**Kick-off: six-axis painting robot arm**

A contract coater of plastic parts wants floor-standing robots for its water-based paint booths. It runs them in two shifts with its own fitters and pays for every repair. Others in the trade have the same need, so we plan 800 a year.

**What the arm must do**
- Carry 6 kg at the tool face, with the load's centre up to 40 mm in front of that face and 40 mm off its axis.
- Reach 1,373 mm from the column axis to the wrist centre.
- Turn through at least 300° on its column.
- Move the three main axes at 145°/s or more and the wrist axes at 350°/s or more.
- Repeat within ±0.2 mm at the tool face.
- Tilt the guns 40° either way from the spraying pose with all hoses connected.
- Hold still on every axis when power fails.

**What it must fit**
- Floor plates with four M16 anchors, 250 mm apart front to back and 264 mm across.
- Tool face to ISO 9409-1-50-4-M6.
- Two automatic spray guns, bodies 66 x 30 x 38 mm, fed through two hose sleeves of 23 mm outside diameter. The guns are earthed by their own wire and must be electrically separate from the arm.
- Our 200 V control cabinet, whose two cables end in 42-way plugs, size 10B.

**Limits**
- 160 kg complete with gun holder and hose supports, for the booth hoist.
- Paint mist outside, all day. No solvent paints.
- A full-speed overrun of a main axis may spoil only cheap parts that a fitter can renew.
- Works cost of €14,000 without the cabinet.

We machine, cut gears, work sheet metal, weld, paint and assemble in house. Foundries, forges, moulders, extruders, heat treaters and drive makers supply us.

# The design

I number the axes J1 to J6 from the floor. The load weighs 59 N. Its centre lies 40 mm ahead of the tool face and 40 mm off the axis. If the face stands 100 mm in front of the J5 axis, the lever is √(140² + 40²) = 146 mm, so J4 and J5 must hold 8.6 N m. J6 must hold 59 x 0.04 = 2.4 N m. The hard axis is J2, which lifts everything.

**Getting the reach without overloading the shoulder**

I set J2 150 mm in front of the column axis and 450 mm up. The upper arm is 600 mm and the forearm 615 mm, with a 100 mm offset at the elbow. Stretched out, that gives 150 + 600 + √(615² + 100²) = 1,373 mm.

My mass estimates, beyond J2, are: upper arm 19 kg at 0.30 m, elbow 17 kg at 0.62 m, forearm 12 kg at 0.95 m, wrist 3 kg at 1.23 m and load 6 kg at 1.37 m. Together they make 39.6 kg m, or 388 N m. A cycloidal reducer of 121:1 is rated at 412 N m. Its 1.4 kW motor gives 4.5 x 121 = 544 N m before losses, so the reducer sets the limit.

With J2 on the column axis, each link would have to be 75 mm longer. The same masses would then ask about 434 N m, too much for this reducer. The offset stays. A balancer would also relieve J2, but it adds cost and a part to service, so I leave it out. The thin margin stays open until mast and hoses are in the sum.

J3 needs about 108 N m on the same masses. Its reducer gives 167 N m, again at 121:1, behind a 750 W motor.

For J1 I treat the moving masses as points, about 48 kg m² at full stretch. Reaching 145°/s in 0.3 s takes 48 x 8.4 = 403 N m, plus the motor's own inertia. J1 offers 440 N m rated and 1,200 N m peak.

A J1 motor on the column axis would push the cables outside, into a loop that must take 300° of turn in paint mist. I use a hollow reducer instead. A 24:92 gear pair sets the motor 87 mm off the axis, and a tube with a 40 mm bore protects the cables. The total ratio is 92/24 x 32.54 = 124.7.

**Links**

The J2 and J3 reducers have main bearings that can carry a one-sided arm, if the maker's limit for tilting covers J1's peak torque. I have yet to check that. A fork would need a second bearing at each end and would enclose the motors. Six M14 screws join the J2 carrier to the arm. At peak torque each carries 1,029 / (6 x 0.05) = 3.4 kN, by friction.

The arm is 116 mm wide at its waist and open on one face, with crossed ribs. A closed box would be stiffer in torsion but needs a core. I estimate 31 MPa in the neck below the elbow at J1's peak torque, still to be tested.

J2 has only 24 N m to spare, equal to about 4 kg at the elbow, so the moving castings are A356 aluminium. The base doesn't move and the mass limit allows it, so it is grey iron, which costs less.

All ten castings are poured in sand. If a die cost €100,000, the nine aluminium ones would add €1,125 to each arm in the first year. Sand also allows cores for the gear rooms and the hollow forearm. It asks for draft, 3 mm of stock on most machined faces, and holes or pads to hold the larger castings.

**A slim wrist that doesn't rattle**

Driving J5 and J6 from the elbow would take nested shafts through the middle of J4, where the wires want to go. A J5 motor on its own axis, outside the 83 mm fork, would reach 160 mm or more from the arm's middle. So the J5 motor lies lengthwise in the forearm, and the J6 motor lies in the wrist body.

- J4: 200 W, two spur stages, 50.8:1. It gives 30 N m for the 8.6 needed. The spindle has a 26 mm bore for wires and turns in a 50 x 80 x 13 crossed roller bearing.
- J5: the same motor, a bevel pair and two spur stages with an idler, 58.5:1. The motor could give 37 N m before losses, but the small countershaft bearings hold the rating to 18 N m.
- J6: 100 W and a 50:1 strain wave unit with its own bearing, 11 N m.

Play in the last mesh shows most at the gun. The output gears of J4 and J5 are therefore split, and six 75 N springs turn the halves against each other. On J4 they act at 40 mm, which gives 18 N m. On J5 they act at 24 mm, which gives 10.8 N m. Both exceed the load's 8.6 N m at rest. The wrist's own weight and acceleration are still to be added: above 10.8 N m the J5 mesh opens. On J5 each half has its own idler. The first spur mesh of each axis keeps 0.12 mm of backlash. On J5 that is 0.12 / 35.2 / 3.76 = 0.9 mrad, or 0.09 mm at the tool face, and the bevel pair adds a little.

The spur gears are 16MnCr5, hobbed, case-hardened and ground on their seats.

**Stops that give way first**

J1 has a bolted steel bar with two buffers, J2 has two solid polyurethane buffers, and J3 has a steel plate with two fingers. In a full-speed overrun the J1 bar should bend at about 14 kN and a J3 finger at about 7 kN. Both are estimates. Bar, plate and buffers are screwed or pushed on, and no casting is meant to yield.

**Wires inside, paint outside**

Wires pass through the centres of J1 and J4. At J2 and J3 the harness runs in 16 mm conduit, in open coils that wind by bending. Plugs under the elbow and wire covers let the wrist be changed without pulling the whole harness.

The hose sleeves stay outside, where fitters can replace them. They pass clips on the turret and upper arm, a mast on the elbow and a stay at the wrist. An acetal rod carries the guns, with 40 mm of plastic between the metal sockets at its ends.

**Building and servicing**

The column reducer is built under the turret, which goes onto the base. Next come the J1 motor, the J2 drive and the upper arm. The forearm and wrist are built on the bench. Each split gear is wound with a pin and locked with a setting screw until its teeth are in mesh. The elbow is bolted to the arm and closed with the forearm, then cables, covers, mast and tool follow. The bevel housing's dowels have extraction threads, so the J5 motor can come out again.

**Check against the brief**

- Load: met on J3 to J6 by the estimates above. J2 is to be tested at full stretch: it needs 388 of 412 N m before mast and hoses. If their weight takes it past 412, J2 needs a lighter arm or a larger reducer.
- Reach: met, 1,373 mm.
- Column turn: met by the joint, 340°. With the hoses' loop on the floor it is to be tested.
- Speed: met, 165°/s on J1 and J2, 175°/s on J3, 400°/s on J4 and J5, 520°/s on J6. The main motors turn at up to about 3,530 of 4,000 rpm.
- Repeatability: to be tested.
- Gun tilt with hoses: to be tested. I expect about 45°, so the hoses, not the joints, limit the wrist.
- Holding without power: every motor has a brake; to be tested.
- Anchors, guns, sleeves and plugs: met, with 18 mm holes at 250 x 264 mm, a cradle for 66 x 30 x 38 mm bodies, 23 mm clips and 42-way 10B sockets.
- Tool face: met for threads, recess, dowel and rim. The flange is turned to 63 mm for 8 mm behind its face, so that a tool's collar fits over it. Left at the J6 reducer's 80 mm, it would be 17 mm over the standard, and tools could centre only in the recess. The 80 mm rim behind the step covers the reducer's front and carries the zero mark.
- Separate guns: met by layout; insulation to be tested. Their earth wire ends on the painted cradle, so the guns' contact with it must be measured too.
- Mass: met, 141 kg estimated.
- Paint mist: gaskets, glands and seals are in place; to be tested. The motor rooms aren't purged, so this arm must never spray solvent paint.
- Overrun: to be tested, once the J2 buffers' force on the castings is worked out.
- Two-shift life: not shown. The hours of reducers and bearings must be calculated from the coater's spraying cycle.
- Cost: not costed; the pieces must be priced against €14,000 before release. Sand castings, the iron base, the missing balancer and motors shared between axes serve it.

One more weak spot is the J2 conduit. I estimate that it flexes as on a 50 mm radius at the forward end of travel, and I would rather have four diameters, 64 mm. This stays open: the coil must be lengthened or rerouted. Until then it is a wearing part, which the fitters inspect at every service.

design.py (build123d, millimetres) builds the pieces and their assembly, and ends with product, the parts list, where each made piece names the folder of its shop programs. Its other words: bodies: what moves as one, the first standing still; joins: how the copies of a body hold; joints: a tree, each at 0 in the pose drawn; couples: gears, screws, belts and cables; cables: drawn only; order: each copy with the way it comes from, and how far; show: about six seconds of the product at work; stands: false if it is held, hung or bolted down; mounted: what a wall, door or bench holds; yearly: how many are made in a year; spec: the ratings, loads, sizes and flows of such a product; drives: what moves each axis; tools: tool points with their payload; unit: two parts of one bought reducer or screw; harnesses: wires and cables with their ends, holds and runs, cut to length; tolerances: datums, sizes and fits that matter, by piece. Part 1 of 6:

FILE: design.py
"""Six-axis painting robot, 6 kg payload and 1373 mm reach, with motor covers, hose mast and two spray guns."""

from bisect import bisect
from collections import namedtuple
from functools import cache
from itertools import accumulate
from math import acos, asin, atan, atan2, copysign, cos, degrees, dist, hypot, pi, radians, sin, tan
from types import SimpleNamespace

from build123d import *


def polar(r, angle, about=(0, 0)):
    return about[0] + r * cos(radians(angle)), about[1] + r * sin(radians(angle))


def bolt_circle(d, count, first=0, about=(0, 0)):
    return [polar(d / 2, first + 360 * k / count, about) for k in range(count)]


def four(width, height, about=(0, 0)):
    return [(about[0] + i * width / 2, about[1] + j * height / 2) for i, j in ((-1, -1), (1, -1), (1, 1), (-1, 1))]


def both_sides(points):
    return [(u, side * v) for u, v in points for side in (1, -1)]


def oblong(u0, u1, v0, v1, r):
    return [(u0 + r, v0 + r, r), (u1 - r, v0 + r, r), (u1 - r, v1 - r, r), (u0 + r, v1 - r, r)]


def centres(a, b):
    return a.module * (a.teeth + b.teeth) / 2


# An outline is a list of circles (u, v, radius), anticlockwise, joined by tangents; a negative radius is a hollow corner.
# (u, v) is (y, z) on a face square to x, (x, z) on one square to y, and (x, y) on one square to z.

# ---- Axes
J2_OUT, J2_UP, UPPER_ARM, ELBOW_OFFSET, FOREARM, HAND = 150, 450, 600, 100, 615, 100
LEAN, RISE, BEND = 48, 24.5, 47
J2_AT, J3_AT, J4_AT, J5_AT = (J2_OUT, J2_UP), (0, UPPER_ARM), (0, ELBOW_OFFSET), (FOREARM, 0)
CENTRE = [(0, 0)]

# ---- Standards
PITCH = {3: 0.5, 4: 0.7, 5: 0.8, 6: 1, 8: 1.25, 10: 1.5, 12: 1.75, 14: 2, 25: 1.5}
TAP_DRILL = {3: 2.5, 4: 3.3, 5: 4.2, 6: 5, 8: 6.8, 10: 8.5, 12: 10.2, 25: 23.5}
CLEAR = {3: 3.4, 4: 4.5, 5: 5.5, 6: 6.6, 8: 9, 10: 11, 14: 15.5}
COUNTERBORE = {4: 8, 5: 9.5, 6: 11, 8: 14, 10: 17.5}
CAP_HEAD = {3: (5.5, 2.5), 4: (7, 3), 5: (8.5, 4), 6: (10, 5), 8: (13, 6), 10: (16, 8), 14: (21, 12)}  # ISO 4762: head, key
BUTTON_HEAD = {3: (5.7, 1.65, 2), 4: (7.6, 2.2, 2.5), 5: (9.5, 2.75, 3), 6: (10.5, 3.3, 4), 8: (14, 4.4, 5)}  # ISO 7380: head, height, key
WASHER = {10: (10.5, 20, 2), 14: (15, 28, 2.5)}  # ISO 7089, 300 HV
KEY_DEPTH = {2: (1.2, 1), 3: (1.8, 1.4), 4: (2.5, 1.8), 5: (3, 2.3), 6: (3.5, 2.8), 8: (4, 3.3)}  # DIN 6885: shaft, hub
DRILL_POINT, JIG_POINT = 140, 118
SLIP, TIGHT, SNUG = 0.04, 0.02, 0.009  # a pilot is under its bore; a pressed seat, and a dowel or small bearing seat, are over
LID_POSITION, GEAR_COVER_POSITION = 0.03, 0.025  # diameter of the position zone of the pin holes that locate each
STOCK, EDGE_BREAK = 3, 0.3  # on cast faces that are machined, and off their cut edges
CORD, GROOVE_W, GROOVE_H = 2, 2.7, 1.6  # O-rings in face grooves
GASKET_T, GASKET_GAP, FOAM_T, FOAM_GAP = 1, 0.8, 3, 2  # flat gaskets, free and squeezed
STRIP_GAP, STRIP_REBATE = 3, 2  # room for the sponge strips of the motor covers
GLAND_THREAD, GLAND_HEX, GLAND_L, GLAND_GRIP = 25, 29, 27, 20  # M25 x 1.5, EN 60423
MARK_W, MARK_DEPTH = 1.6, 1.2  # zero marks, in line across each joint when its axis stands at zero
CLAMP_HOLE, CLAMP_HEAD = TAP_DRILL[8], 15  # for the sunk screws that hold a casting on its fixture

# ---- Servo motors with brake and absolute encoder
Motor = namedtuple("Motor", "flange thick length spigot rise pcd screw shaft reach key bolt outlet")
MOTOR_130 = Motor(130, 12, 188, 110, 5, 145, 8, 19, 52, (6, 32), 8, "round")
MOTOR_90 = Motor(90, 9, 155, 80, 3, 100, 6, 14, 35, (5, 20), 5, "round")
MOTOR_60 = Motor(60, 7, 120, 50, 3, 70, 5, 11, 18, (4, 10), 4, "flat")
MOTOR_60_LEADS = MOTOR_60._replace(outlet="leads")
MOTOR_40 = Motor(40, 5, 114, 30, 2.5, 46, 3, 8, 20, None, 3, "leads")
BRAKE_FROM, ENCODER_FROM, SHAFT_FLAT, SHAFT_THREAD = 0.55, 0.8, 1, 16

# ---- Cycloidal reducers; heights count from the seat of the case toward the output
Reducer = namedtuple("Reducer", "flange thick nose spigot depth pcd screw count carrier out out_pcd out_screw posts spread hole ring")
# A carrier has two or three posts, each with a group of three screws, spread by this angle
J1_UNIT = Reducer(222, 58, 0, 182, 10, 204, 8, 8, 150, 65, 124, 10, 3, 28, 47, 140)
J2_UNIT = Reducer(190, 24, 10, 160, 26, 175, 8, 16, 135, 46, 100, 14, 2, 40, 36, 120)
J3_UNIT = Reducer(145, 20, 9, 120, 18, 133, 6, 16, 105, 41, 76, 10, 2, 40, 28, 94)
J1_SINK, J1_SEAM, J1_NIPPLE, OUTPUT_THREAD, J2_INPUT_END, J3_INPUT_END = 14, 18, 9, 25, 90, 65
HUB_RING, CASE_RING_AT, CASE_RING_SINK = 50, -5, 3  # O-rings inside the carrier screws, and round the spigot
J1_BUFFER, J2_BUFFER = (22, 7, 6, 7), (50, 40, 10, 16)  # diameter, height, stud, its length

# ---- Gears
Gear = namedtuple("Gear", "module teeth thin", defaults=[0.05])  # thin: what a tooth is cut under half the pitch
J1_PINION, J1_GEAR = Gear(1.5, 24), Gear(1.5, 92)
# The fast meshes of the wrist have 0.12 of backlash, which takes up 0.16 of growth and run-out from the quench.
J4_PINION, J4_WHEEL, J4_COUNTER, J4_GEAR = Gear(0.8, 17, 0.04), Gear(0.8, 108, 0.08), Gear(1, 17), Gear(1, 136)
BEVEL_PINION, BEVEL_WHEEL, BEVEL_FACE, BEVEL_RIM, BEVEL_SHIFT = Gear(1, 15), Gear(1, 45), 7, 3.5, 0.3
J5_PINION, J5_WHEEL, J5_COUNTER, J5_IDLER, J5_GEAR = Gear(0.8, 17, 0.04), Gear(0.8, 88, 0.08), Gear(1, 17), Gear(1, 68), Gear(1, 64)
PRESSURE_ANGLE, WHEEL_BORE, HUB_D = 20, 12, 20
# The output gears of J4 and J5 are split. Six springs of 75 N turn the lash gear against the main gear, with 18 and 10.8 N m,
# more than the wrist's allowed moments, so both flanks bear; on J5 each half has an idler of its own.
Spring = namedtuple("Spring", "wire outer coils free fitted")
LASH_SPRING, LASH_SPRINGS = Spring(1.1, 6, 6, 14, 10.4), 6
J4_LASH_R, J4_LASH_HUB, J5_LASH_R, J5_LASH_HUB = 40, 54, 24, 37
# Each pair has two setting holes. A taper-nosed pin in the first winds the springs until the teeth stand in line; a long-necked
# screw in the second then locks the halves together. The pair goes into mesh, and out of it for service, with that screw in.
SETTING_D, J4_SETTING, J5_SETTING = 4, bolt_circle(80, 2, 90), bolt_circle(50, 2, 90)

# ---- Bearings and lip seals: bore, outside, width
J1_BEARING, J1_SEAL = (60, 78, 10), (45, 62, 8)
J4_BEARING, J4_SEAL, J4_REAR_SEAL, SLIM_BEARING, J5_SEAL = (50, 80, 13), (60, 72, 7), (45, 52, 4), (40, 52, 7), (40, 52, 5)
SNAP_RING = (54.8, 0.85, 1.3)  # of a 6808 NR bearing, ISO 464: diameter, thickness, distance from the face
BEARING_6900, BEARING_688, BEARING_16003, BEARING_6802 = (10, 22, 6), (8, 16, 5), (17, 35, 8), (15, 24, 5)
WAVE_22, WAVE_16 = (17.8, 21.6, 0.3, 1.2), (12.8, 15.6, 0.2, 0.9)  # wave washers: bore, outside, sheet, height as fitted, about half the free one

# ---- Base
BASE_R, BASE_TOP, BASE_BACK, BASE_ROOF, FOOT_H = 122, 215, -159, 193, 20
FOOT = oblong(BASE_BACK - 5, 152, -155, 155, 12)
BASE_BODY = [(-154, -94, 6), (-75, -110, -10), (0, 0, BASE_R), (122, -52, -10), (132, -34, 8),
             (132, 34, 8), (122, 52, -10), (0, 0, BASE_R), (-75, 110, -10), (-154, 94, 6)]
ANCHORS, ANCHOR_HOLE = four(250, 264), 18
FOOT_PINS = four(130, 280)
BASE_POCKETS, BASE_POCKET_Y = [oblong(-76, -9, 128, 168, 6), oblong(9, 76, 128, 168, 6)], 103
BASE_WINDOW = oblong(-76, 76, 58, 186, 6)
PLATE_T, STRAP_T = 4, 5
CONNECTOR_PLATE = oblong(-96, 96, 42, 204, 6)
PLATE_SCREWS = [(y, z) for y in (-87, 87) for z in (52, 123, 194)]
BASE_EARTH, ARM_EARTH, LUG_T = (70, 32), (18, 245), 1  # earth screws on bare metal
BASE_BOND, PLATE_BOND, SOCKET_BOND = (-70, 32), (-10, 65), (10, 68)  # strap from base to plate, wire from plate to power socket
PLATE_IN = BASE_BACK - GASKET_T
PLATE_OUT = PLATE_IN - PLATE_T
SOCKETS, SOCKET_PITCH, SOCKET_CUT = [(-28, 96), (-28, 162)], (83, 32), (66, 35)  # size 10B bulkhead housings: power, signal
SOCKET_H, SOCKET_BACK, HOOD_H, GLAND_H = 20, 10, 34, 28
BATTERY_AT, BATTERY_CASE, CELL_D, CELL_L = (51, 122), (60, 108, 29), 26, 50  # IEC LR14 cells
CELL_ROOM, BATTERY_CAP = (2 * CELL_D + 1, 2 * CELL_L + 0.2, 2 * CELL_D), BATTERY_CASE[2] + GASKET_GAP
BATTERY_EARS, BATTERY_FEET, BATTERY_FOOT_T, BATTERY_LEAD, LEAD_HOLE = [(0, -59), (0, 59)], [(18, -59), (-18, 59)], 4, (35, 76), 8
BOARD_AT, BOARD_SIZE, BOARD_T, BOARD_LIFT = (47, 132), (52, 96), 1.6, 8
BOARD_HOLES = four(BOARD_SIZE[0] - 9, BOARD_SIZE[1] - 9)
STRAP, STRAP_Z, STRAP_SCREWS = oblong(-10, 44, -134, 134, 6), 9, both_sides([(2, 120), (32, 116)])  # the screws stand under the wall
TUBE_BORE, TUBE_FLANGE, TUBE_L, TUBE_SCREWS = 40, 72, 130, bolt_circle(63, 4, 45)

# ---- Turret and shoulder cover
SKIRT_R, SKIRT_Z, DECK, TURRET_WALL, J2_SEAT = 116, 275, 348, 10, 56
J1_OUT_Z = SKIRT_Z - J1_UNIT.out
J1_MOTOR_WAY = -80
J1_MOTOR_AT = polar(centres(J1_PINION, J1_GEAR), J1_MOTOR_WAY)
J1_CASE_FIRST, J1_CASE_TURN = J1_MOTOR_WAY + 22.5, -20
J1_GEAR_Z, J1_GEAR_W, J1_BEARING_Z, J1_PILOT, J1_GEAR_SCREWS = 296, 14, 313, 56, bolt_circle(88, 6)
J1_SEAL_Z = J1_BEARING_Z + J1_BEARING[2] + 1
J1_STOP, J1_PLUG, J2_OUTLET, J2_OUTLET_Z = (-130, 229), (-17, 305), (187, 22), 559
J2_MOTOR_TURN = 5  # the motor's receptacles lean back, clear of the cover's cast wall
TURRET_CLAMPS = [polar(104, angle) for angle in (229, 60, 145)]
LIFT_THREADS = [((100, 38), 578), ((-70, 38), 497)]  # blind, in lugs of their own, for two M12 eyebolts that come out once the robot stands
LUG_HALF, LUG_HIGH, LUG_REACH = 19, 46, 17
STOP_BLOCK_X, STOP_BLOCK_Z, STOP_BLOCK_W, STOP_BLOCK_BOLT, J1_STOP_ANGLE = (116, 141), (170, 240), 24, (0, 191), 170.5
STOP_PIN, J3_PIN_OUT, J3_BUFFER_BORE, J3_BUFFER_D = (12, 50), 18, 11.6, 22
# An overrun at full speed bends the stop bar by about 14 mm at 14 kN, under the reducer's momentary limit; it is then renewed.
STOP_BAR, STOP_BAR_T, STOP_SCREWS = oblong(-148, -118, 218, 342, 5), 16, [(-133, z) for z in (288, 329)]
STOP_BAR_Y = -STOP_BAR_T / 2
COVER_WALL, COVER_FLANGE, COVER_LIP = 4, 5, 12
SHOULDER_RIM = [(-47, 354, 36), (152, 354, 36), (*J2_AT, 97), (152, 514, 50), (-30, 530, 36), (-15, 450, 100)]
SHOULDER_END = [(-47, 358, 32), (152, 358, 32), (134, 450, 94), (152, 514, 46), (-30, 530, 32), (-15, 450, 96)]
SHOULDER_EDGE, SHOULDER_FACE, SHOULDER_BEVEL, SHOULDER_WALL = -180, -205, 22, 5
SHOULDER_SCREWS = [polar(SHOULDER_RIM[k][2] + 6, angle, SHOULDER_RIM[k]) for k, angle in ((1, -50), (2, -5), (3, 45), (4, 135), (5, 165), (5, 205))]
SHOULDER_SCREWS += [(105, 570.5)]
TRUNK_NICHE, TRUNK_CLIP_Z, SHOULDER_GLAND = [(400, 26), (462, TURRET_WALL)], 420, (-60, 358)  # niche: top and depth of each step
DECK_CLIP, WALL_CLIP = (SHOULDER_GLAND[0], 126), (58, 490)
OUTRIGGER_Z, OUTRIGGER_T, OUTRIGGER_SCREWS = 335, 5, [(-77, y) for y in (87, 108)]
SADDLE_X, SADDLE_R, SADDLE_TURN, SADDLE_Y = 36, 75, 75, (172, 218)  # a tongue of the outrigger, rolled down, limits the conduit's bend
SADDLE_TIP = SADDLE_X + radians(SADDLE_TURN) * (SADDLE_R + OUTRIGGER_T / 2) + 1  # in the flat
OUTRIGGER = [(-88, 77), (-48, 77), (-48, SADDLE_Y[0]), *((SADDLE_TIP, y) for y in SADDLE_Y), (-48, SADDLE_Y[1]), (-48, 285), (-88, 285)]
# The J2 buffers are solid, so that an overrun ends above the conduit's clip on the outrigger; the buffer is then renewed.
J2_REAR_STOP, J2_FRONT_STOP, J2_FRONT_TILT = (-14, 90, 345), (91, 102, 293), 31  # seats of the buffers that the arm's flanks meet

# ---- Upper arm
ARM_NEAR, ARM_STEP, ARM_WEB, ARM_END_WEB, ARM_PARTING, ARM_FAR = 66, 89, 118, 108, 124, 130
ARM_FACE = [(ARM_NEAR, 160), (74, 460), (ARM_STEP, 488)]  # lips and ribs keep their depth as far as the J3 buffers, against J1's sideways load
ARM_HUBS, ARM_WAIST, ARM_BLEND = (105, 82), 58, 300
ARM_OUTLINE = [(0, 0, ARM_HUBS[0]), *((ARM_WAIST + ARM_BLEND, z, -ARM_BLEND) for z in (191, 464)),
               (*J3_AT, ARM_HUBS[1]), *((-ARM_WAIST - ARM_BLEND, z, -ARM_BLEND) for z in (464, 191))]
RIB_CROSS, RIB_ANGLE, RIB_T, ARM_INSIDE, ARM_POCKET_ENDS = 322, 22, 10, 48, (164, 482)
J3_STOP_R = 98
J3_BUFFERS = [polar(J3_STOP_R, angle, J3_AT) for angle in (-99, -134)]
ARM_PLUGS = [(-9, 0), (-9, UPPER_ARM)]
DUCT_ENDS, DUCT_HALF, DUCT_H, DUCT_EDGE, DUCT_T = (160, 450), 28, 24, 47, 2
DUCT_SCREWS, ARM_CLIPS = [(x, z) for x in (-39, 39) for z in (200, 305, 410)], (170, 440)

# ---- Elbow
ELBOW_WALL, ELBOW_BACK, J3_SEAT, BARREL_R = 34, 44, 66, 85
J3_END_GAP = 0.5  # between the end of the reducer's spigot and the motor wall
ARM_FLOORS = J2_SEAT + J2_UNIT.out - STOCK, J3_SEAT + J3_UNIT.out - STOCK
BOX_REAR, BOX_FLOOR, BOX_FRONT, LID_FRONT, BOX_TOP, BOX_SIDE = 78, 88, 130, 142, 195, -142
GEARBOX = [(-104, 19, 10), (34, 26, 20), (76, 62, 10), (76, 138, 10), (34, 179, 15), (-42, 182, 10), (-132, 144, 10), (-132, 45, 10)]
LID_SCREWS = [(-104, 18), (-35, 16), (36, 17), (77, 62), (77, 138), (34, 184), (-42, 183), (-92, 161), (-133, 120), (-133, 48)]
LID_DOWELS, LID_PLUG, SIDE_HOLES = [(-70, 18), (56, 162)], (-61, 148), [(89, z) for z in (55, 95, 135)]
RETAINER_SCREWS, RETAINER_D, RETAINER_PILOT, SEAL_WASHER = bolt_circle(114, 6, 30), 126, 92, (5.2, 9, 1)
BOX_FAR, J3_OUTLET, J4_OUTLET, PORT_SINK = 86, (43, 0), (105, 66), 3
ELBOW_CLAMPS = [(-114, 32), (66, 150)]
J4_COUNTER_WAY, J4_MOTOR_WAY = 196, 112
J4_COUNTER_AT = polar(centres(J4_COUNTER, J4_GEAR), J4_COUNTER_WAY, J4_AT)
J4_MOTOR_AT = polar(centres(J4_PINION, J4_WHEEL), J4_MOTOR_WAY, J4_COUNTER_AT)
GEAR_ROOM = [(*J4_AT, 73), (*J4_MOTOR_AT, 20), (*J4_COUNTER_AT, 48)]
J4_LASH_X, J4_GEAR_X, J4_WHEEL_X, J4_BEARING_X = (93, 97.5), (97.5, 107.5), (108, 116), 121
J4_REAR_SEAL_X, J4_SEAL_X, LID_BOSS, LASH_FLOAT = 86, 141.5, 143.5, 0.15
SCREW_BOSS_R, SCREW_BOSS_X = 7, BOX_FLOOR + 4  # on the gear room's floor
SPINDLE_END, SPINDLE_BORE, SPINDLE_FLANGE, SPINDLE_FACE, SPINDLE_SCREWS = 66, 26, 88, 156, bolt_circle(73, 8, 22.5)
SPINDLE_KEY, COUNTER_KEY = (8, 22, 104), (4, 12, 116)  # width, length, middle
NUT_H, NUT_PITCH, SPINDLE_THREAD = 9, 1.5, 80  # self-locking slotted nut M40 x 1.5
ELBOW_RIM = [(0, 0, BARREL_R), (91, 3, -5), (120, 20, 12), (120, 156, 12), (-68, 156, 12)]
ELBOW_END = [(0, 0, 74), (80, 3, -5), (120, 20, 12), (120, 154, 12), (-63, 154, 12)]
ELBOW_STEP, ELBOW_FACE = (-40, -52), -146
# Five screws stand round the cover's gasket: three in bosses inside it, and two in ears on the barrel, outside the arm's hub.
ELBOW_BOSSES, EAR_WAYS, EAR_R, EAR_L = [(-72, 160), (30, 162), (-76, 54)], (222, -7), 92, 18
ELBOW_EARS = [[(*polar(EAR_R, way), 7), (*polar(BARREL_R - 3, way), 9)] for way in EAR_WAYS]
ELBOW_SCREWS = ELBOW_BOSSES + [polar(EAR_R, way) for way in EAR_WAYS]
EAR_ROOTS = [(*polar(BARREL_R + 4.2, way + side), -4) for way in EAR_WAYS for side in (-8, 8)]
ELBOW_GASKET = [ELBOW_RIM[0], EAR_ROOTS[0], ELBOW_EARS[0][0], EAR_ROOTS[1], ELBOW_RIM[0], EAR_ROOTS[2], ELBOW_EARS[1][0], (82, 2, 3), (0, 0, -79),
                (-74, 41, -4), (*ELBOW_BOSSES[2], 7), (-73, 67, -4), (-70, 147, -4), (*ELBOW_BOSSES[0], 7),
                (-59, 158, -4), (17, 158, -4), (*ELBOW_BOSSES[1], 7), (43, 158, -4), (69, 165, 3), ELBOW_RIM[-1]]
ELBOW_GLAND, AXIS_CLIP_X = (60, 140), 10
CLIP_SPACER, GEARBOX_CLIP = 28, (-42, 104)
J4_SETTING_PORT = (0, ELBOW_OFFSET + J4_SETTING[1][1])  # behind the setting screw when J4 stands at zero
BRACKET_PAD, BRACKET_Y, BRACKET_AT, BRACKET_TURN = oblong(80, 119, 90, 137, 5), 94, (86, 116), 8
# The J3 buffers meet the two fingers of a steel plate. An overrun at full speed bends one by 5 to 11 mm at 7 kN,
# under the reducer's momentary limit; plate and buffer are then renewed.
STOP_PLATE_WAY, STOP_PLATE_HALF, STOP_PLATE_RADII, STOP_PLATE_T, STOP_FINGER_W, STOP_SLOT = 13.5, 29.5, (74, 104), 12, 10, 12
STOP_ROOM = 5  # round the plate and its buffers, for a finger to swing out as it bends
STOP_PLATE_Y, STOP_PLATE_SCREWS = 70, [polar(90, STOP_PLATE_WAY + side) for side in (-8, 8)]
STOP_LOBE = [(0, 0, BARREL_R), (96, -18, 12), (114, 14, 8), (112, 46, 8)]

# ---- Forearm: x, half height, reach to the near and the far side, and how full each half of the section is
FOREARM_ROWS = [(141, 50, 50, 50, 2, 2), (240, 50, 50, 50, 2, 2), (305, 49, 50, 50, 2, 2), (345, 50, 63, 57, 2.5, 2.2),
                (388, 52, 85, 74, 3.6, 2.6), (440, 55, 90.5, 90, 6, 3), (580, 55, 90.5, 90, 6, 3), (670, 55, 90.5, 90, 6, 3)]
FOREARM_ROOM = [(120, 27, 27, 27, 2, 2), (172, 27, 27, 27, 2, 2), (205, 43, 43, 43, 2, 2), (305, 43, 43, 43, 2, 2),
                (345, 44, 45, 49, 2.6, 2.3), (388, 45, 45, 56, 4, 2.8), (462, 47, 45, 56, 4, 2.8), (490, 37, 36, 36, 4, 4)]
FOREARM_ROOT, COVER_FROM, FORK_FROM = 144, 386, 503
FORK, FORK_PAD, FORK_PAD_R, CHEEK, GEAR_FACE, GEAR_COVER_T, WIRE_FACE, WIRE_COVER_T, FORK_COVER_T = 44, 41.5, 31, 53.5, 75.5, 8.5, 70, 3, 2
GRIP_PAD_X, GRIP_PAD_Z = (442, 498), 55.3  # cast pads that the fixture grips, dressed afterwards
FORK_MOUTH, FORK_COVER, FORK_SCREWS = oblong(-34, 32, -36, 36, 4), oblong(-42, 42, -49, 49, 6), four(48, 85)
NOSE = [(570, -12, 40), (634, -22, 20), (*J5_AT, 45), (634, 22, 20), (570, 12, 40)]
GEAR_COVER = [(392, -34, 5), (444, -12, 40), *NOSE, (444, 12, 40), (392, 34, 5)]
GEAR_CASE = [(410, -17, 12), (448, -26, 12), (570, -26, 12), (*J5_AT, 35), (570, 26, 12), (448, 26, 12), (410, 17, 12)]
GEAR_COVER_SCREWS, GEAR_COVER_DOWELS = both_sides([(446, 44), (513, 44), (580, 44), (642, 30)]), both_sides([(393, 21)])
GEAR_COVER_PLUGS = [(404, 0), (417, 0), (638, 0)]
WIRE_COVER = [(415, -22, 12), (450, -22, 20), (560, -24, 20), (*J5_AT, 43), (560, 24, 20), (450, 22, 20), (415, 22, 12)]
WIRE_CASE = [(435, -19, 12), (*J5_AT, 32), (435, 19, 12)]
WIRE_COVER_SCREWS = both_sides([(455, 36), (540, 36), (636, 31)]) + [(410, 0)]
J5_IDLER_X = FOREARM - centres(J5_GEAR, J5_IDLER)
J5_COUNTER_X = J5_IDLER_X - centres(J5_IDLER, J5_COUNTER)
BEVEL_X = J5_COUNTER_X - centres(J5_WHEEL, J5_PINION)
INNER_GEARS, LASH_GEARS, OUTER_GEARS, J5_SEAL_Y, J5_BEARING_Y, LASH_BEARING_Y = (54.5, 62.5), (62.5, 68), (69, 75), FORK_PAD, 47, 63.5
J5_RING_Y = J5_BEARING_Y + SLIM_BEARING[2] - sum(SNAP_RING[1:])  # each bearing's snap ring bears here, so one plain bore runs through both cheeks
FINGER_T, FINGER_SINK, FINGER_HALF, J5_STOP_R, J5_BUFFER, STOP_POST_FOOT = 5, 2, 20, 31, (12, 18, 6.5), (16, 5.5)  # they meet at 143 degrees
FINGER_Y, J5_STOP = LASH_GEARS[1] + LASH_FLOAT, (FOREARM - J5_STOP_R, 0)
BEVEL_MOTOR, BEVEL_FRONT, BEVEL_SEAT, BEVEL_BACK, BEVEL_HALF, BEVEL_ROOM, BEVEL_HUB = -52, 32, -32, 30, 33, 14, 30
BEVEL_PAD, BEVEL_SCREWS, BEVEL_DOWELS = oblong(430, 495, -28, 28, 9), four(48, 46), both_sides([(-27, 13)])
PULL_DOWEL, PULL_THREAD, DOWEL_RELIEF = (6, 28), (4, 6), 13  # ISO 8735: drawn by their threads from the gear case, to free the J5 drive
BEVEL_CLIP, CHEEK_CLIP_AT, LEAD_CLIP_AT = (-22, -14), (572, -22), (-29, 19)
CROSS_KEY, WHEEL_KEY, IDLER_ENDS, CROSS_END, STUB_D, STUB_SEAT = (2, 12, 22), (3, 6, 72.2), 8, -8, 14, (12, 14)  # seat: diameter, end
BEVEL_SHIM, TRUNNION_SHIM = (8, 14, 0.5), (40, 43.5, 0.5)  # picked at assembly: for the bevel mesh, and to leave the wrist no end play

# ---- Wrist
WRIST_D, WRIST_NECK, WRIST_BORE, WRIST_FLAT, TRUNNION_Y = 96, 80, 60, 40.5, 38.5
WRIST_REAR, WRIST_FRONT, J6_SEAT, J6_OUT, WRIST_TAIL, TAIL_R = -30, 52, 60, 88, -90, 36
TRUNNION_SCREWS, TRUNNION_BORE, TRUNNION_END, TRUNNION_SINK, BUSH_OUTLET = bolt_circle(29, 6, 30), 18, 56.5, 5.5, 65.5
TRUNNION_PILOT, TRUNNION_NOSE = 22, 34.5  # trunnion and J5 gear centre in one bore through the wrist body
COIL_DRUM = (20.6, 62)  # diameter and end of the neck that the J6 leads coil round
J6_SCREWS, J6_PILOT, J6_OUTPUT, J6_CASE_L, TAIL_SCREWS = bolt_circle(70, 6), 48, 54, 26, bolt_circle(83, 4, 45)
TAIL_EARS = [c for p in TAIL_SCREWS for c in ((*p, 6), (0, 0, WRIST_NECK / 2))]
FLANGE_SCREWS, J6_INPUT_END = bolt_circle(42, 8, 22.5), 22
TOOL_SCREWS, TOOL_PILOT, TOOL_DOWEL = bolt_circle(50, 4, 45), 31.5, [(25, 0)]  # ISO 9409-1-50-4-M6
TOOL_RIM, TOOL_STEP = 63, HAND - 8  # the rim that a tool's collar fits over, and where it ends

# ---- Paint tool and hose mast
ADAPTER_D, ADAPTER_T, SLEEVE_D, SLEEVE_END, SLEEVE_FLAT = 66, 10, 38, 142, 17
ROD_D, ROD_ENDS, STAY_SCREWS, CLAMP_SCREWS = 28, (110, 222), [(119, 0), (131, 0)], [(194, 0), (212, 0)]
CLAMP_ENDS, CLAMP_SIZE, CLAMP_SINK = (182, 226), 40, 2.5
SLIT_W = 1.5  # both sockets of the rod are slit, and their screws draw them shut
STAY_T, STAY_CLIPS = 10, [(101, 161), (94, 215)]
STAY = [(113, SLEEVE_FLAT), (139, SLEEVE_FLAT), (105, 244), (79, 244)]
STAY_STUD_UP, CUFF_D, CUFF_L, CUFF_BORE, GUN_EARTH = 26, 27, 20, 18, (299, -4)
CRADLE_T, CRADLE_BEND, CRADLE_HALF, CRADLE_ENDS = 5, 1.5, 52, (240, 312)
CRADLE_SIDE = [(CRADLE_ENDS[1], -6), (300, 52), (CRADLE_ENDS[0], 22)]
GUN_AT, GUN_TILT, GUN_BODY, GUN_SCREWS, PORT_L = (298, 37), 28, (66, 30, 38), [(-45, 0), (-15, 0)], 14
GUN_PORTS = [(-36, -7, 30), (-36, 7, 30), (-20, 0, 42)]  # G1/8 elbows for 6 mm tube: paint, atomising air, trigger air
MAST_T, MAST_TUBE, MAST_WALL, MAST_CORNER, MAST_X, MAST_ANGLE, MAST_L = 8, 25, 2, 3, 70, 34, 445
MAST_TOP = polar(MAST_L, MAST_ANGLE, (MAST_X, BOX_TOP + MAST_T))
MAST_FOOT, MAST_HEAD, MAST_SCREWS = oblong(2, 148, -50, 40, 4), oblong(-32, 52, -24, 24, 4), four(22, 48, (101, -4))
HOSE_BLOCK, HOSE_HOLES, HOSE_D, BLOCK_SCREWS = (22, 42, 98), (45, 77), 23, both_sides([(0, 13)])
FOOT_BLOCK_X, HEAD_BLOCK_X = 16, 32

# ---- Cable posts and P-clips
POST_T, POST_W, POST_H, POST_FOOT, POST_HOLE, POST_SCREWS = 3, 40, 66, 28, (13, 56), both_sides([(19, 7)])
CLIP_WALL, CLIP_TAB, CLIP_W, CLIP_REACH = 2.3, 1.6, 12, 7
TRUNK_D, CONDUIT_D, WRIST_BUNDLE_D, BRANCH_D, LEADS_D = 15, 16, 7, 7, 5
# The conduit crosses J2 and J3 in open coils, like torsion springs. Both ends of a coil are held square to the axis,
# so it winds and unwinds by bending and is not wrung. The J3 coil hangs free; the J2 coil winds on a drum, behind a guard ring.
J2_COIL_AT, J3_COIL_Y, J3_COIL_REACH = (22, 192), 200, 82
DRUM_D, DRUM_BORE, DRUM_L, GUARD, GUARD_T = 125, 105, 52, (-11, -9, 100), 1.5
DRUM_SCREWS, COIL_R, COIL_LEAVES = bolt_circle((DRUM_D + DRUM_BORE) / 2, 2), DRUM_D / 2 + 10.5, 20
HUB_HOLDS, HUB_SPACERS = [((-COIL_R, 0), 90), ((56, UPPER_ARM + 10), -110)], [(5.3, 12, 22), (5.3, 12, 8)]  # place and turn of each clip on the arm
# The paint sleeves pass outside the coils: pairs of clips hold them on the outrigger, and on two posts on the duct.
# The posts stand high on the arm, so that the loop round J2 bends on 3.5 diameters or more with the arm laid back.
SLEEVE_POST_H, SLEEVE_POST_HOLE, SLEEVE_POSTS_AT, OUTRIGGER_HOLD = 105, (0, 95), [(-2, z) for z in (350, 400)], (-68, 250)


# ======== Places

def spot(way, at, point=(0, 0)):
    u, v = point
    return {"x": Vector(at, u, v), "y": Vector(u, at, v), "z": Vector(u, v, at)}[way[-1]]


def sign(way):
    return -1 if way[0] == "-" else 1


def seat(way, at, point=(0, 0), turn=0):
    """A place on the face that looks this way, with z along the face's normal."""
    return Location(Plane(spot(way, at, point), spot(way, 0, (1, 0)), spot(way, sign(way)))) * Rot(0, 0, turn)


def moved(points, by):
    return [(u + by[0], v + by[1]) for u, v in points]


def meshed(angle, gear, mate, way):
    """How far the mate, which lies this way from the gear, is turned for a tooth to face a gap."""
    return way + 180 + 180 / mate.teeth - (angle - way) * gear.teeth / mate.teeth


def slack(gear):
    """The angle through which a gear turns from the middle of its play to a flank."""
    return degrees(2 * gear.thin / (gear.module * gear.teeth))


def swung(outline, angle, to=(0, 0)):
    return [(*polar(hypot(u, v), degrees(atan2(v, u)) + angle, to), r) for u, v, r in outline]


def grown(outline, by):
    return [(u, v, r + by) for u, v, r in outline]


def clip_at(d, way, at, point, turn=0):
    """A P-clip on a face, with its bundle over the point; unturned, the bundle runs along u."""
    return seat(way, at, point, turn) * Location((0, 0, d / 2 + CLIP_WALL), (0, 90, 0))


def clip_screw(place, d, lift=CLIP_TAB):
    return place * Location((d / 2 + CLIP_WALL - lift, d / 2 + CLIP_REACH, 0), (0, -90, 0))


def post_under(place, d):
    return place * Pos(d / 2 + CLIP_WALL, d / 2 + CLIP_REACH - POST_HOLE[0], -POST_HOLE[1])


def post_screws(post):
    return [post * Pos(*p, POST_T) for p in POST_SCREWS]


def clip_pair(face):
    """Two sleeve clips, tab on tab under one screw; the sleeves run along the face's x."""
    reach = HOSE_D / 2 + CLIP_REACH
    return [face * clip_at(HOSE_D, "+z", 0, (0, -reach)), face * clip_at(HOSE_D, "+z", CLIP_TAB, (0, reach), 180)]


def seen(way, places):
    """The (u, v) of places on a face square to this way."""
    return [tuple(round(c, 4) for c, axis in zip(p.position, "xyz") if axis != way[-1]) for p in places]


FLOOR = Location()
ARM = Location((J2_OUT, 0, J2_UP), (0, -LEAN, 0))
ELBOW = ARM * Location((0, 0, UPPER_ARM), (0, LEAN - RISE, 0))
FORE = ELBOW * Pos(0, 0, ELBOW_OFFSET)
BEVEL = FORE * Pos(BEVEL_X, 0, 0)
WRIST = FORE * Location((FOREARM, 0, 0), (0, BEND, 0))
GUN = Location((GUN_AT[0], 0, GUN_AT[1]), (0, -GUN_TILT, 0))

BASE_CLIP = Pos(0, 0, STRAP_Z + POST_HOLE[1])
TRUNK_CLIP = clip_at(TRUNK_D, "-y", TURRET_WALL, (0, TRUNK_CLIP_Z), 90)
OUTRIGGER_TOP = OUTRIGGER_Z + OUTRIGGER_T
DECK_CLIPS = [clip_at(CONDUIT_D, "+z", OUTRIGGER_TOP, DECK_CLIP, 90), clip_at(CONDUIT_D, "+z", OUTRIGGER_TOP, J2_COIL_AT)]
HUB_CLIPS = [clip_at(CONDUIT_D, "+y", ARM_FAR + spacer[2], *hold) for hold, spacer in zip(HUB_HOLDS, HUB_SPACERS)]
HUB_FEET = [clip_screw(clip, CONDUIT_D, -spacer[2]) for clip, spacer in zip(HUB_CLIPS, HUB_SPACERS)]
BRACKET, BRACKET_CLIP = seat("+y", BRACKET_Y, BRACKET_AT, BRACKET_TURN), clip_at(CONDUIT_D, "-x", 0, (J3_COIL_REACH, J3_COIL_Y - BRACKET_Y))
BRACKET_HOLE, = seen("x", [clip_screw(BRACKET_CLIP, CONDUIT_D)])
BRACKET_JIB = [(POST_W / 2, BRACKET_HOLE[1] - 14), (J3_COIL_REACH + 9, BRACKET_HOLE[1] - 8), (J3_COIL_REACH + 9, BRACKET_HOLE[1] + 20), (POST_W / 2, BRACKET_HOLE[1] + 20)]
DUCT_CLIPS = [clip_at(CONDUIT_D, "+y", ARM_FAR, (0, z), -90) for z in ARM_CLIPS]
DRUM, DRUM_CLIP = seat("+y", ARM_FAR), clip_at(CONDUIT_D, "+y", ARM_FAR, polar(COIL_R, COIL_LEAVES), -90 - COIL_LEAVES)
DRUM_SEATS = [DRUM * Pos(*p, DRUM_L + GUARD_T) for p in DRUM_SCREWS]
GLANDS = [seat("+y", TURRET_WALL, SHOULDER_GLAND), ELBOW * seat("+y", ELBOW_BACK - 1, ELBOW_GLAND)]
J2_CLIP, J3_CLIP = clip_at(BRANCH_D, "-y", 0, WALL_CLIP, -90), clip_at(BRANCH_D, "-x", BOX_REAR, GEARBOX_CLIP, 90)
AXIS_CLIP = clip_at(WRIST_BUNDLE_D, "-y", ELBOW_WALL - CLIP_SPACER, (AXIS_CLIP_X, ELBOW_OFFSET))
MOTOR_CLIP = clip_at(WRIST_BUNDLE_D, "+y", BEVEL_BACK, BEVEL_CLIP, 180)
LEAD_CLIP, CHEEK_CLIP = clip_at(LEADS_D, "+y", BEVEL_BACK, LEAD_CLIP_AT), clip_at(LEADS_D, "+y", CHEEK, CHEEK_CLIP_AT, 180)
HOSE_CLIPS = [clip_at(HOSE_D, "+y", STAY_T / 2, p, 180) for p in STAY_CLIPS]
SLEEVE_POSTS = [seat("+y", ARM_FAR + DUCT_H + DUCT_T, p) for p in SLEEVE_POSTS_AT]
SLEEVE_POST_SCREWS = [screw for post in SLEEVE_POSTS for screw in post_screws(post)]
SLEEVE_HOLDS = [seat("+z", OUTRIGGER_TOP, OUTRIGGER_HOLD), *(ARM * post * seat("-x", 0, SLEEVE_POST_HOLE, 180) for post in SLEEVE_POSTS)]
SLEEVE_CLIPS = list(zip(*map(clip_pair, SLEEVE_HOLDS)))
CRADLE_HOLES = seen("y", [GUN * Pos(x, 0, z) for x, z in GUN_SCREWS])
J2_STOPS = [Pos(J2_REAR_STOP), Location(J2_FRONT_STOP, (0, 90 - J2_FRONT_TILT, 0))]
STAY_SLOPE = degrees(atan2(STAY[2][1] - STAY[1][1], STAY[1][0] - STAY[2][0]))
STAY_STUD = Location((*STAY[1], STAY_T / 2), (0, 0, 90 - STAY_SLOPE)) * seat("+x", 0, (STAY_STUD_UP, 0))


# ======== Outlines and bodies

def arcs(outline, inset=0):
    """Start, middle, end, centre and signed radius of each arc of an outline."""
    rings = [(u, v, r - inset) for u, v, r in outline]
    ways = [atan2(b[1] - a[1], b[0] - a[0]) - asin((b[2] - a[2]) / dist(a[:2], b[:2])) for a, b in zip(rings, rings[1:] + rings[:1])]
    found = []
    for k, (u, v, r) in enumerate(rings):
        sweep_angle = (ways[k] - ways[k - 1]) % copysign(2 * pi, r)
        found.append((*((u + r * sin(ways[k - 1] + f * sweep_angle), v - r * cos(ways[k - 1] + f * sweep_angle)) for f in (0, 0.5, 1)), (u, v), r))
    return found


def rounded(points, radii):
    """The outline of an anticlockwise polygon with round corners."""
    outline = []
    for k, p in enumerate(points):
        a, b = (Vector(p) - Vector(points[k - 1])).normalized(), (Vector(points[(k + 1) % len(points)]) - Vector(p)).normalized()
        r, turn = radii[k] if isinstance(radii, tuple) else radii, a.cross(b).Z
        centre = Vector(p) + (b - a) * (r / abs(turn))
        outline.append((centre.X, centre.Y, copysign(r, turn)))
    return outline


def rim(axis, at, outline, inset=0):
    if len(outline) == 1:
        return Wire.make_circle(outline[0][2] - inset, Plane(seat(axis, at, outline[0][:2])))
    bends = [[spot(axis, at, p) for p in arc[:3]] for arc in arcs(outline, inset)]
    return Wire([e for a, b in zip(bends, bends[1:] + bends[:1]) for e in (Edge.make_three_point_arc(*a), Edge.make_line(a[2], b[0]))])


def drafted(axis, outline, *levels):
    """A loft of an outline through levels (place along the axis, inset); a level may bring an outline of its own."""
    return Solid.make_loft([rim(axis, at, own[0] if own else outline, inset) for at, inset, *own in levels], ruled=True)


def prism(axis, outline, start, end):
    return Solid.extrude(Face(rim(axis, start, outline)), spot(axis, end - start))


def wedge(axis, points, start, end):
    return Solid.extrude(Face(Wire.make_polygon([spot(axis, start, p) for p in points])), spot(axis, end - start))


def spun(points):
    """A body of revolution about z from (radius, z) points."""
    return Solid.revolve(Face(Wire.make_polygon([(r, 0, z) for r, z in points])), 360, Axis.Z)


def section(x, half, near, far, near_n, far_n):
    """Two half superellipses that meet at the parting y = 0 and lean in from it by the draft."""
    halves = []
    for reach, power in ((-near, near_n), (far, far_n)):
        lean, turns = tan(radians(1.5)) * abs(reach), [k * pi / 400 for k in range(401)]
        rise = [abs(sin(t)) ** (2 / power) if 0 < k < 400 else 0 for k, t in enumerate(turns)]
        fine = [Vector(x, reach * r, (half - lean * r) * copysign(abs(cos(t)) ** (2 / power), cos(t))) for t, r in zip(turns, rise)]
        run = [0, *accumulate((b - a).length for a, b in zip(fine, fine[1:]))]
        marks = [(bisect(run, s := run[-1] * k / 12) - 1, s) for k in range(1, 12)]
        points = [fine[0], *(fine[i] + (fine[i + 1] - fine[i]) * ((s - run[i]) / (run[i + 1] - run[i])) for i, s in marks), fine[-1]]
        ways = [Vector(0, way * reach, -lean).normalized() * (run[-1] / 12) for way in (1, -1)]
        halves.append(Edge.make_spline(points, ways, parameters=list(range(13)), scale=False))
    return Wire(halves)


def sculpted(rows, count=32):
    """A smooth loft along x, through evenly spaced sections on curves that never overshoot the rows."""
    rates = [[(v - u) / (b[0] - a[0]) for u, v in zip(a, b)] for a, b in zip(rows, rows[1:])]
    slopes = [rates[0], *([2 * p * q / (p + q) if p * q > 0 else 0 for p, q in zip(a, b)] for a, b in zip(rates, rates[1:])), rates[-1]]
    sections = []
    for i in range(count):
        x = rows[0][0] + (rows[-1][0] - rows[0][0]) * i / (count - 1)
        k = min(bisect([r[0] for r in rows], x), len(rows) - 1) - 1
        h = rows[k + 1][0] - rows[k][0]
        t = (x - rows[k][0]) / h
        sections.append(section(*((1 + 2 * t) * (1 - t) ** 2 * a + t * (1 - t) ** 2 * h * p + t * t * (3 - 2 * t) * b + t * t * (t - 1) * h * q
                                  for a, b, p, q in zip(rows[k], rows[k + 1], slopes[k], slopes[k + 1]))))
    return Solid.make_loft(sections)


def edges_at(builder, axis, *levels):
    k = "xyz".index(axis)
    return [e for e in builder.edges() for at in levels if all(abs(tuple(e @ t)[k] - at) < 1e-3 for t in (0, 0.3, 1))]


# ======== Features. Each cuts or adds to the piece being built, and enters its sizes in the feature list.

FEATURES = []


def note(kind, **sizes):
    FEATURES.append(SimpleNamespace(kind=kind, **sizes))


def sink(way, at, points, profile):
    with Locations(*(seat(way, at, p) for p in points)):
        add(spun(profile), mode=Mode.SUBTRACT)


def faced(what, way, at, u, v, run="u", stock=6):
    """A flat across the piece, open at both ends of its run."""
    add(wedge(way, four(u[1] - u[0], v[1] - v[0], (sum(u) / 2, sum(v) / 2)), at, at + sign(way) * stock), mode=Mode.SUBTRACT)
    note("face", what=what, way=way, at=at, u=u, v=v, run=run, stock=stock)


def bored(what, way, at, floor, d, points=CENTRE, lead=0):
    """A flat-bottomed bore, with a lead-in chamfer if it is a seat."""
    r, depth = d / 2, abs(at - floor)
    sink(way, at, points, [(0, 0), *([(r + lead, 0), (r, -lead)] if lead else [(r, 0)]), (r, -depth), (0, -depth)])
    note("bore", what=what, way=way, at=at, depth=depth, d=d, points=points, lead=lead)


def pocket(what, way, at, floor, outline):
    add(prism(way, outline, at, floor), mode=Mode.SUBTRACT)
    note("pocket", what=what, way=way, at=at, depth=abs(at - floor), outline=outline)


def point_of(d, angle=DRILL_POINT):
    return d / 2 / tan(radians(angle / 2))


def drilled(what, way, at, points, d, depth, angle=DRILL_POINT):
    sink(way, at, points, [(0, 0), (d / 2, 0), (d / 2, -depth), (0, -depth - point_of(d, angle))])
    note("drill", what=what, way=way, at=at, depth=depth, d=d, points=points)


def spotfaced(what, way, at, points, d, depth):
    sink(way, at, points, [(0, 0), (d / 2, 0), (d / 2, -depth), (0, -depth)])
    note("spot", what=what, way=way, at=at, depth=depth, d=d, points=points)


def counterbored(what, way, at, points, size, head, depth):
    spotfaced(what, way, at, points, COUNTERBORE[size], head)
    drilled(what, way, at, points, CLEAR[size], depth)


def stepped_hole(d, depth, pilot, deep):
    return spun([(0, 0), (d / 2, 0), (d / 2, -depth), (pilot / 2, -depth), (pilot / 2, -deep), (0, -deep - point_of(pilot))])


def sized(kind, what, way, at, points, d, depth, pilot, deep):
    with Locations(*(seat(way, at, p) for p in points)):
        add(stepped_hole(d, depth, pilot, deep), mode=Mode.SUBTRACT)
    note(kind, what=what, way=way, at=at, depth=depth, d=d, points=points, pilot=pilot, deep=deep)


def tapped(what, way, at, points, size, depth):
    sized("tap", what, way, at, points, size, depth, TAP_DRILL[size], depth + 3 * PITCH[size])


def tapped_askew(what, place, size, depth):
    """A tapped hole along the z of a place, drilled in a jig."""
    pilot, deep = TAP_DRILL[size], depth + 3 * PITCH[size]
    add(place * stepped_hole(size, depth, pilot, deep), mode=Mode.SUBTRACT)
    note("tap", what=what, way="askew", place=place, depth=depth, d=size, pilot=pilot, deep=deep)


def marked(way, at, start, end, depth=MARK_DEPTH, width=MARK_W):
    pocket("zero mark", way, at, at - sign(way) * depth, [(*p, width / 2) for p in (start, end)])


def slit(way, root, mouth, half):
    """A saw cut through the middle of a socket, square to this way, between two (u, v) on its axis."""
    across = Vector(0, 0, half).cross((Vector(mouth) - Vector(root)).normalized())
    corners = [Vector(p) + across * s for p, s in ((root, -1), (mouth, -1), (mouth, 1), (root, 1))]
    add(wedge(way, [(c.X, c.Y) for c in corners], -SLIT_W / 2, SLIT_W / 2), mode=Mode.SUBTRACT)
    note("slit", what="clamp slit", way=way, at=-sign(way) * SLIT_W / 2, root=root, mouth=mouth, half=half)


def reamed(what, way, at, points, d, depth):
    sized("ream", what, way, at, points, d, depth, d - 0.2, depth + 0.6)


def stepped(start, steps, edge, outward, sharp=None):
    """(radius, z) points of steps (diameter, end) or tapers (diameter, end, end diameter), with their outside corners chamfered."""
    points = []
    for k, (d, end, *taper) in enumerate(steps):
        before = steps[k - 1][-1 if len(steps[k - 1]) == 3 else 0] if k else d - 9 * outward
        after = steps[k + 1][0] if k + 1 < len(steps) else d - 9 * outward
        for own, other, z, into in ((d, before, start, 1), (taper[0] if taper else d, after, end, -1)):
            c = round(min(edge, outward * (own - other) / 5, (end - start) / 3), 1) if own and own != sharp else 0
            points += [(own / 2 - outward * c, z), (own / 2, z + into * c)][::into] if c > 0.15 else [(own / 2, z)]
        start = end
    return [p for k, p in enumerate(points) if not k or p != points[k - 1]]


def turned(start, outside, inside=None, edge=0.5, sharp=None):
    outer = stepped(start, outside, edge, 1, sharp)
    inner = stepped(start, inside or [(0, outside[-1][1])], edge, -1)
    with BuildSketch(Plane.XZ) as profile:
        Polygon(*outer, *inner[::-1], align=None)
    revolve(profile.sketch, Axis.Z)
    note("turn", start=start, outside=outside, inside=inside, edge=edge, sharp=sharp)


def tip(gear):
    return gear.module * (gear.teeth + 2)


def flank(module, teeth, thin, shift=0):
    """(radius, half angle of the gap) from the root to beyond the tip of an involute tooth."""
    pitch, alpha = module * teeth / 2, radians(PRESSURE_ANGLE)
    base, root, top = pitch * cos(alpha), pitch - (1.25 - shift) * module, pitch + (1.25 + shift) * module
    gap = (pi * module / 2 - 2 * shift * module * tan(alpha) + thin) / (2 * pitch) - (tan(alpha) - alpha)
    half = lambda r: gap + tan(a := acos(min(base / r, 1))) - a
    low = max(base, root)
    return [(r, half(r)) for r in [root] * (root < base) + [low + (top - low) * f for f in (0, 0.15, 0.4, 0.7, 1)]]


def gap_wire(right, left):
    edges = [Edge.make_line(right[-1], left[-1]), Edge.make_line(left[0], right[0])]
    for side in (right, left):
        edges += [Edge.make_line(*side[:2])] * (len(side) > 5) + [Edge.make_spline(side[-5:])]
    return Wire(edges)

def toothed(gear, start, end):
    """Spur teeth, the first centred on x."""
    sides = [[Vector(r * cos(s * a), r * sin(s * a), start) for r, a in flank(*gear)] for s in (-1, 1)]
    with PolarLocations(0, gear.teeth, 180 / gear.teeth):
        add(Solid.extrude(Face(gap_wire(*sides)), (0, 0, end - start)), mode=Mode.SUBTRACT)
    note("hob", gear=gear, start=start, end=end)


def spring_pockets(way, at, r, turn=0):
    """Half of each lash spring lies in this gear. It bears on one end of the pocket, and on the other end in the gear that faces it."""
    half, wide, spare = LASH_SPRING.fitted / 2, LASH_SPRING.outer / 2 + 1.3, sign(way)
    slot = oblong(r - wide, r + wide, min(spare, 0) - half, max(spare, 0) + half, 1.3)
    for k in range(LASH_SPRINGS):
        pocket("spring pocket", way, at, at - spare * (LASH_SPRING.outer / 2 + 0.1), swung(slot, 360 * k / LASH_SPRINGS + turn))


def setting_holes(way, at, points, thick, through=False):
    """The holes for the setting pin and the setting screw: through a lash gear, and blind in its main gear."""
    reamed("setting pin", way, at, points[:1], SETTING_D, thick + 0.3 if through else thick - 2.5)
    if through:
        drilled("setting screw", way, at, points[1:], CLEAR[SETTING_D], thick + 0.3)
    else:
        tapped("setting screw", way, at, points[1:], SETTING_D, thick - 3.5)


def keyway(d, width, start, end):
    reach = d / 2 + KEY_DEPTH[width][1]
    add(wedge("z", four(reach, width, (reach / 2, 0)), start, end), mode=Mode.SUBTRACT)
    note("broach", width=width, reach=reach, start=start, end=end)


def keyseat(d, width, length, middle):
    pocket("keyseat", "+x", d / 2 + 0.2, d / 2 - KEY_DEPTH[width][0], [(0, middle + s * (length - width) / 2, width / 2) for s in (-1, 1)])


def key_at(d, width, length, middle):
    return seat("+x", d / 2 - KEY_DEPTH[width][0], (0, middle))


def blank(outline, thick, holes=(), windows=()):
    """A flat cut from sheet; holes: (diameter, points)."""
    with BuildSketch() as flat:
        add(Face(rim("z", 0, outline)))
        for window in windows:
            add(Face(rim("z", 0, window)), mode=Mode.SUBTRACT)
        for d, points in holes:
            with Locations(*points):
                Circle(d / 2, mode=Mode.SUBTRACT)
    extrude(flat.sketch, thick, dir=(0, 0, 1))
    note("blank", outline=outline, thick=thick, holes=holes, windows=windows)


def bent(plane, path, thick, start, end, radius=1):
    """Sheet along a middle line of square bends, with their inside radius in thicknesses."""
    line = [Vector(p) for p in path]
    normals = [Vector(0, 0, thick / 2).cross((b - a).normalized()) for a, b in zip(line, line[1:])]
    shifts = [normals[0], *(a + b for a, b in zip(normals, normals[1:])), normals[-1]]
    with BuildSketch(plane.offset(start)) as profile:
        Polygon(*(p - s for p, s in zip(line, shifts)), *[p + s for p, s in zip(line, shifts)][::-1], align=None)
        for p, s, a, b in zip(line[1:], shifts[1:], normals, normals[1:]):
            inward = copysign(1, a.cross(b).Z)
            for corner, r in ((p + s * inward, radius * thick), (p - s * inward, (radius + 1) * thick)):
                fillet(profile.vertices().sort_by_distance(corner)[0], r)
    extrude(profile.sketch, end - start, dir=plane.z_dir)


def motor_screws(motor, about=(0, 0), turn=0):
    return bolt_circle(motor.pcd, 4, 45 + turn, about)


def case_screws(unit, about=(0, 0)):
    return bolt_circle(unit.pcd, unit.count, J1_CASE_FIRST if unit is J1_UNIT else 0, about)


def output_screws(unit, about=(0, 0)):
    return [polar(unit.out_pcd / 2, 360 * (k + 0.5) / unit.posts + side * unit.spread, about) for k in range(unit.posts) for side in (-1, 0, 1)]


def washer_seat(unit):
    return ARM_FAR - unit.out_screw - WASHER[unit.out_screw][2]


def grease_outlet(way, at, where, reach):
    face = at - sign(way) * PORT_SINK
    spotfaced("grease outlet", way, at, [where], 16, PORT_SINK)
    tapped("grease outlet", way, face, [where], 8, 12)
    drilled("grease way", way, face, [where], TAP_DRILL[8], reach)


# ======== Castings: the outer body, the core, and the machined piece

def base_body():
    with BuildPart() as body:
        add(drafted("z", FOOT, (-STOCK, 0), (FOOT_H - 1, 0.5), (FOOT_H + 1, 2.5)))
        add(drafted("z", BASE_BODY, (FOOT_H - 4, -3.5), (BASE_TOP + STOCK, 0)))
    return body.part


def base_core():
    with BuildPart() as core:
        add(spun([(0, -40), (108, -40), (113, -STOCK), (111, 100), (91, 125), (90, BASE_ROOF - 5), (85, BASE_ROOF), (40, BASE_ROOF), (38, 250), (0, 250)]))
        add(drafted("z", oblong(-148, -20, -88, 88, 12), (-40, 4), (-STOCK, 0), (BASE_ROOF - 6, 3), (BASE_ROOF - 1, 7)))
        add(prism("x", BASE_WINDOW, -175, -120))
    return core.part


def make_base():
    with BuildPart() as base:
        add(base_body())
        add(base_core(), mode=Mode.SUBTRACT)
        drilled("pin holes", "+z", FOOT_H + 1, FOOT_PINS, CLEAR[6], FOOT_H + 5)
        drilled("pilot holes", "+z", BASE_TOP + STOCK, output_screws(J1_UNIT), CLEAR[6], 27)
        drilled("pilot holes", "+z", BASE_TOP + STOCK, both_sides([(STOP_BLOCK_X[0] + 2.5, STOP_BLOCK_W / 2 - 2.5)]), 8, BASE_TOP + STOCK - STOP_BLOCK_Z[0], JIG_POINT)  # corners of the slot
        faced("mounting face", "-z", 0, (-175, 165), (-165, 165), stock=STOCK)
        pocket("strap recess", "-z", 0, STRAP_Z, grown(STRAP, 3))
        tapped("strap screws", "-z", STRAP_Z, STRAP_SCREWS, 5, 8.3)
        spotfaced("carrier screws", "-z", BASE_ROOF - 2, output_screws(J1_UNIT), 19, 3)
        faced("top", "+z", BASE_TOP, (-175, 150), (-130, 130), stock=STOCK)
        marked("+z", BASE_TOP, (0, 1 - J1_UNIT.flange / 2), (0, -BASE_R - 1))
        bored("carrier pilot", "+z", BASE_TOP, J1_OUT_Z, J1_UNIT.carrier, lead=1)
        drilled("carrier screws", "+z", J1_OUT_Z, output_screws(J1_UNIT), CLEAR[10], 19)
        spotfaced("anchor seats", "+z", FOOT_H + 1, ANCHORS, 32, 1)
        drilled("anchor holes", "-z", 0, ANCHORS, ANCHOR_HOLE, FOOT_H + 1.5)
        faced("connector face", "-x", BASE_BACK, (-160, 160), (-10, 225), stock=7)
        tapped("plate screws", "-x", BASE_BACK, PLATE_SCREWS, 5, 10)
        tapped("earth screws", "-x", BASE_BACK, [BASE_EARTH, BASE_BOND], 6, 14)
        pocket("stop block slot", "+z", BASE_TOP, STOP_BLOCK_Z[0], oblong(STOP_BLOCK_X[0], STOP_BLOCK_X[1] + 8, -STOP_BLOCK_W / 2, STOP_BLOCK_W / 2, 5.3))
        tapped("stop block bolt", "+x", STOP_BLOCK_X[0], [STOP_BLOCK_BOLT], 10, 17.5)
        for way in ("-y", "+y"):
            for outline in BASE_POCKETS:
                pocket("sling pocket", way, sign(way) * (BASE_R + 2), sign(way) * BASE_POCKET_Y, outline)
    return base.part
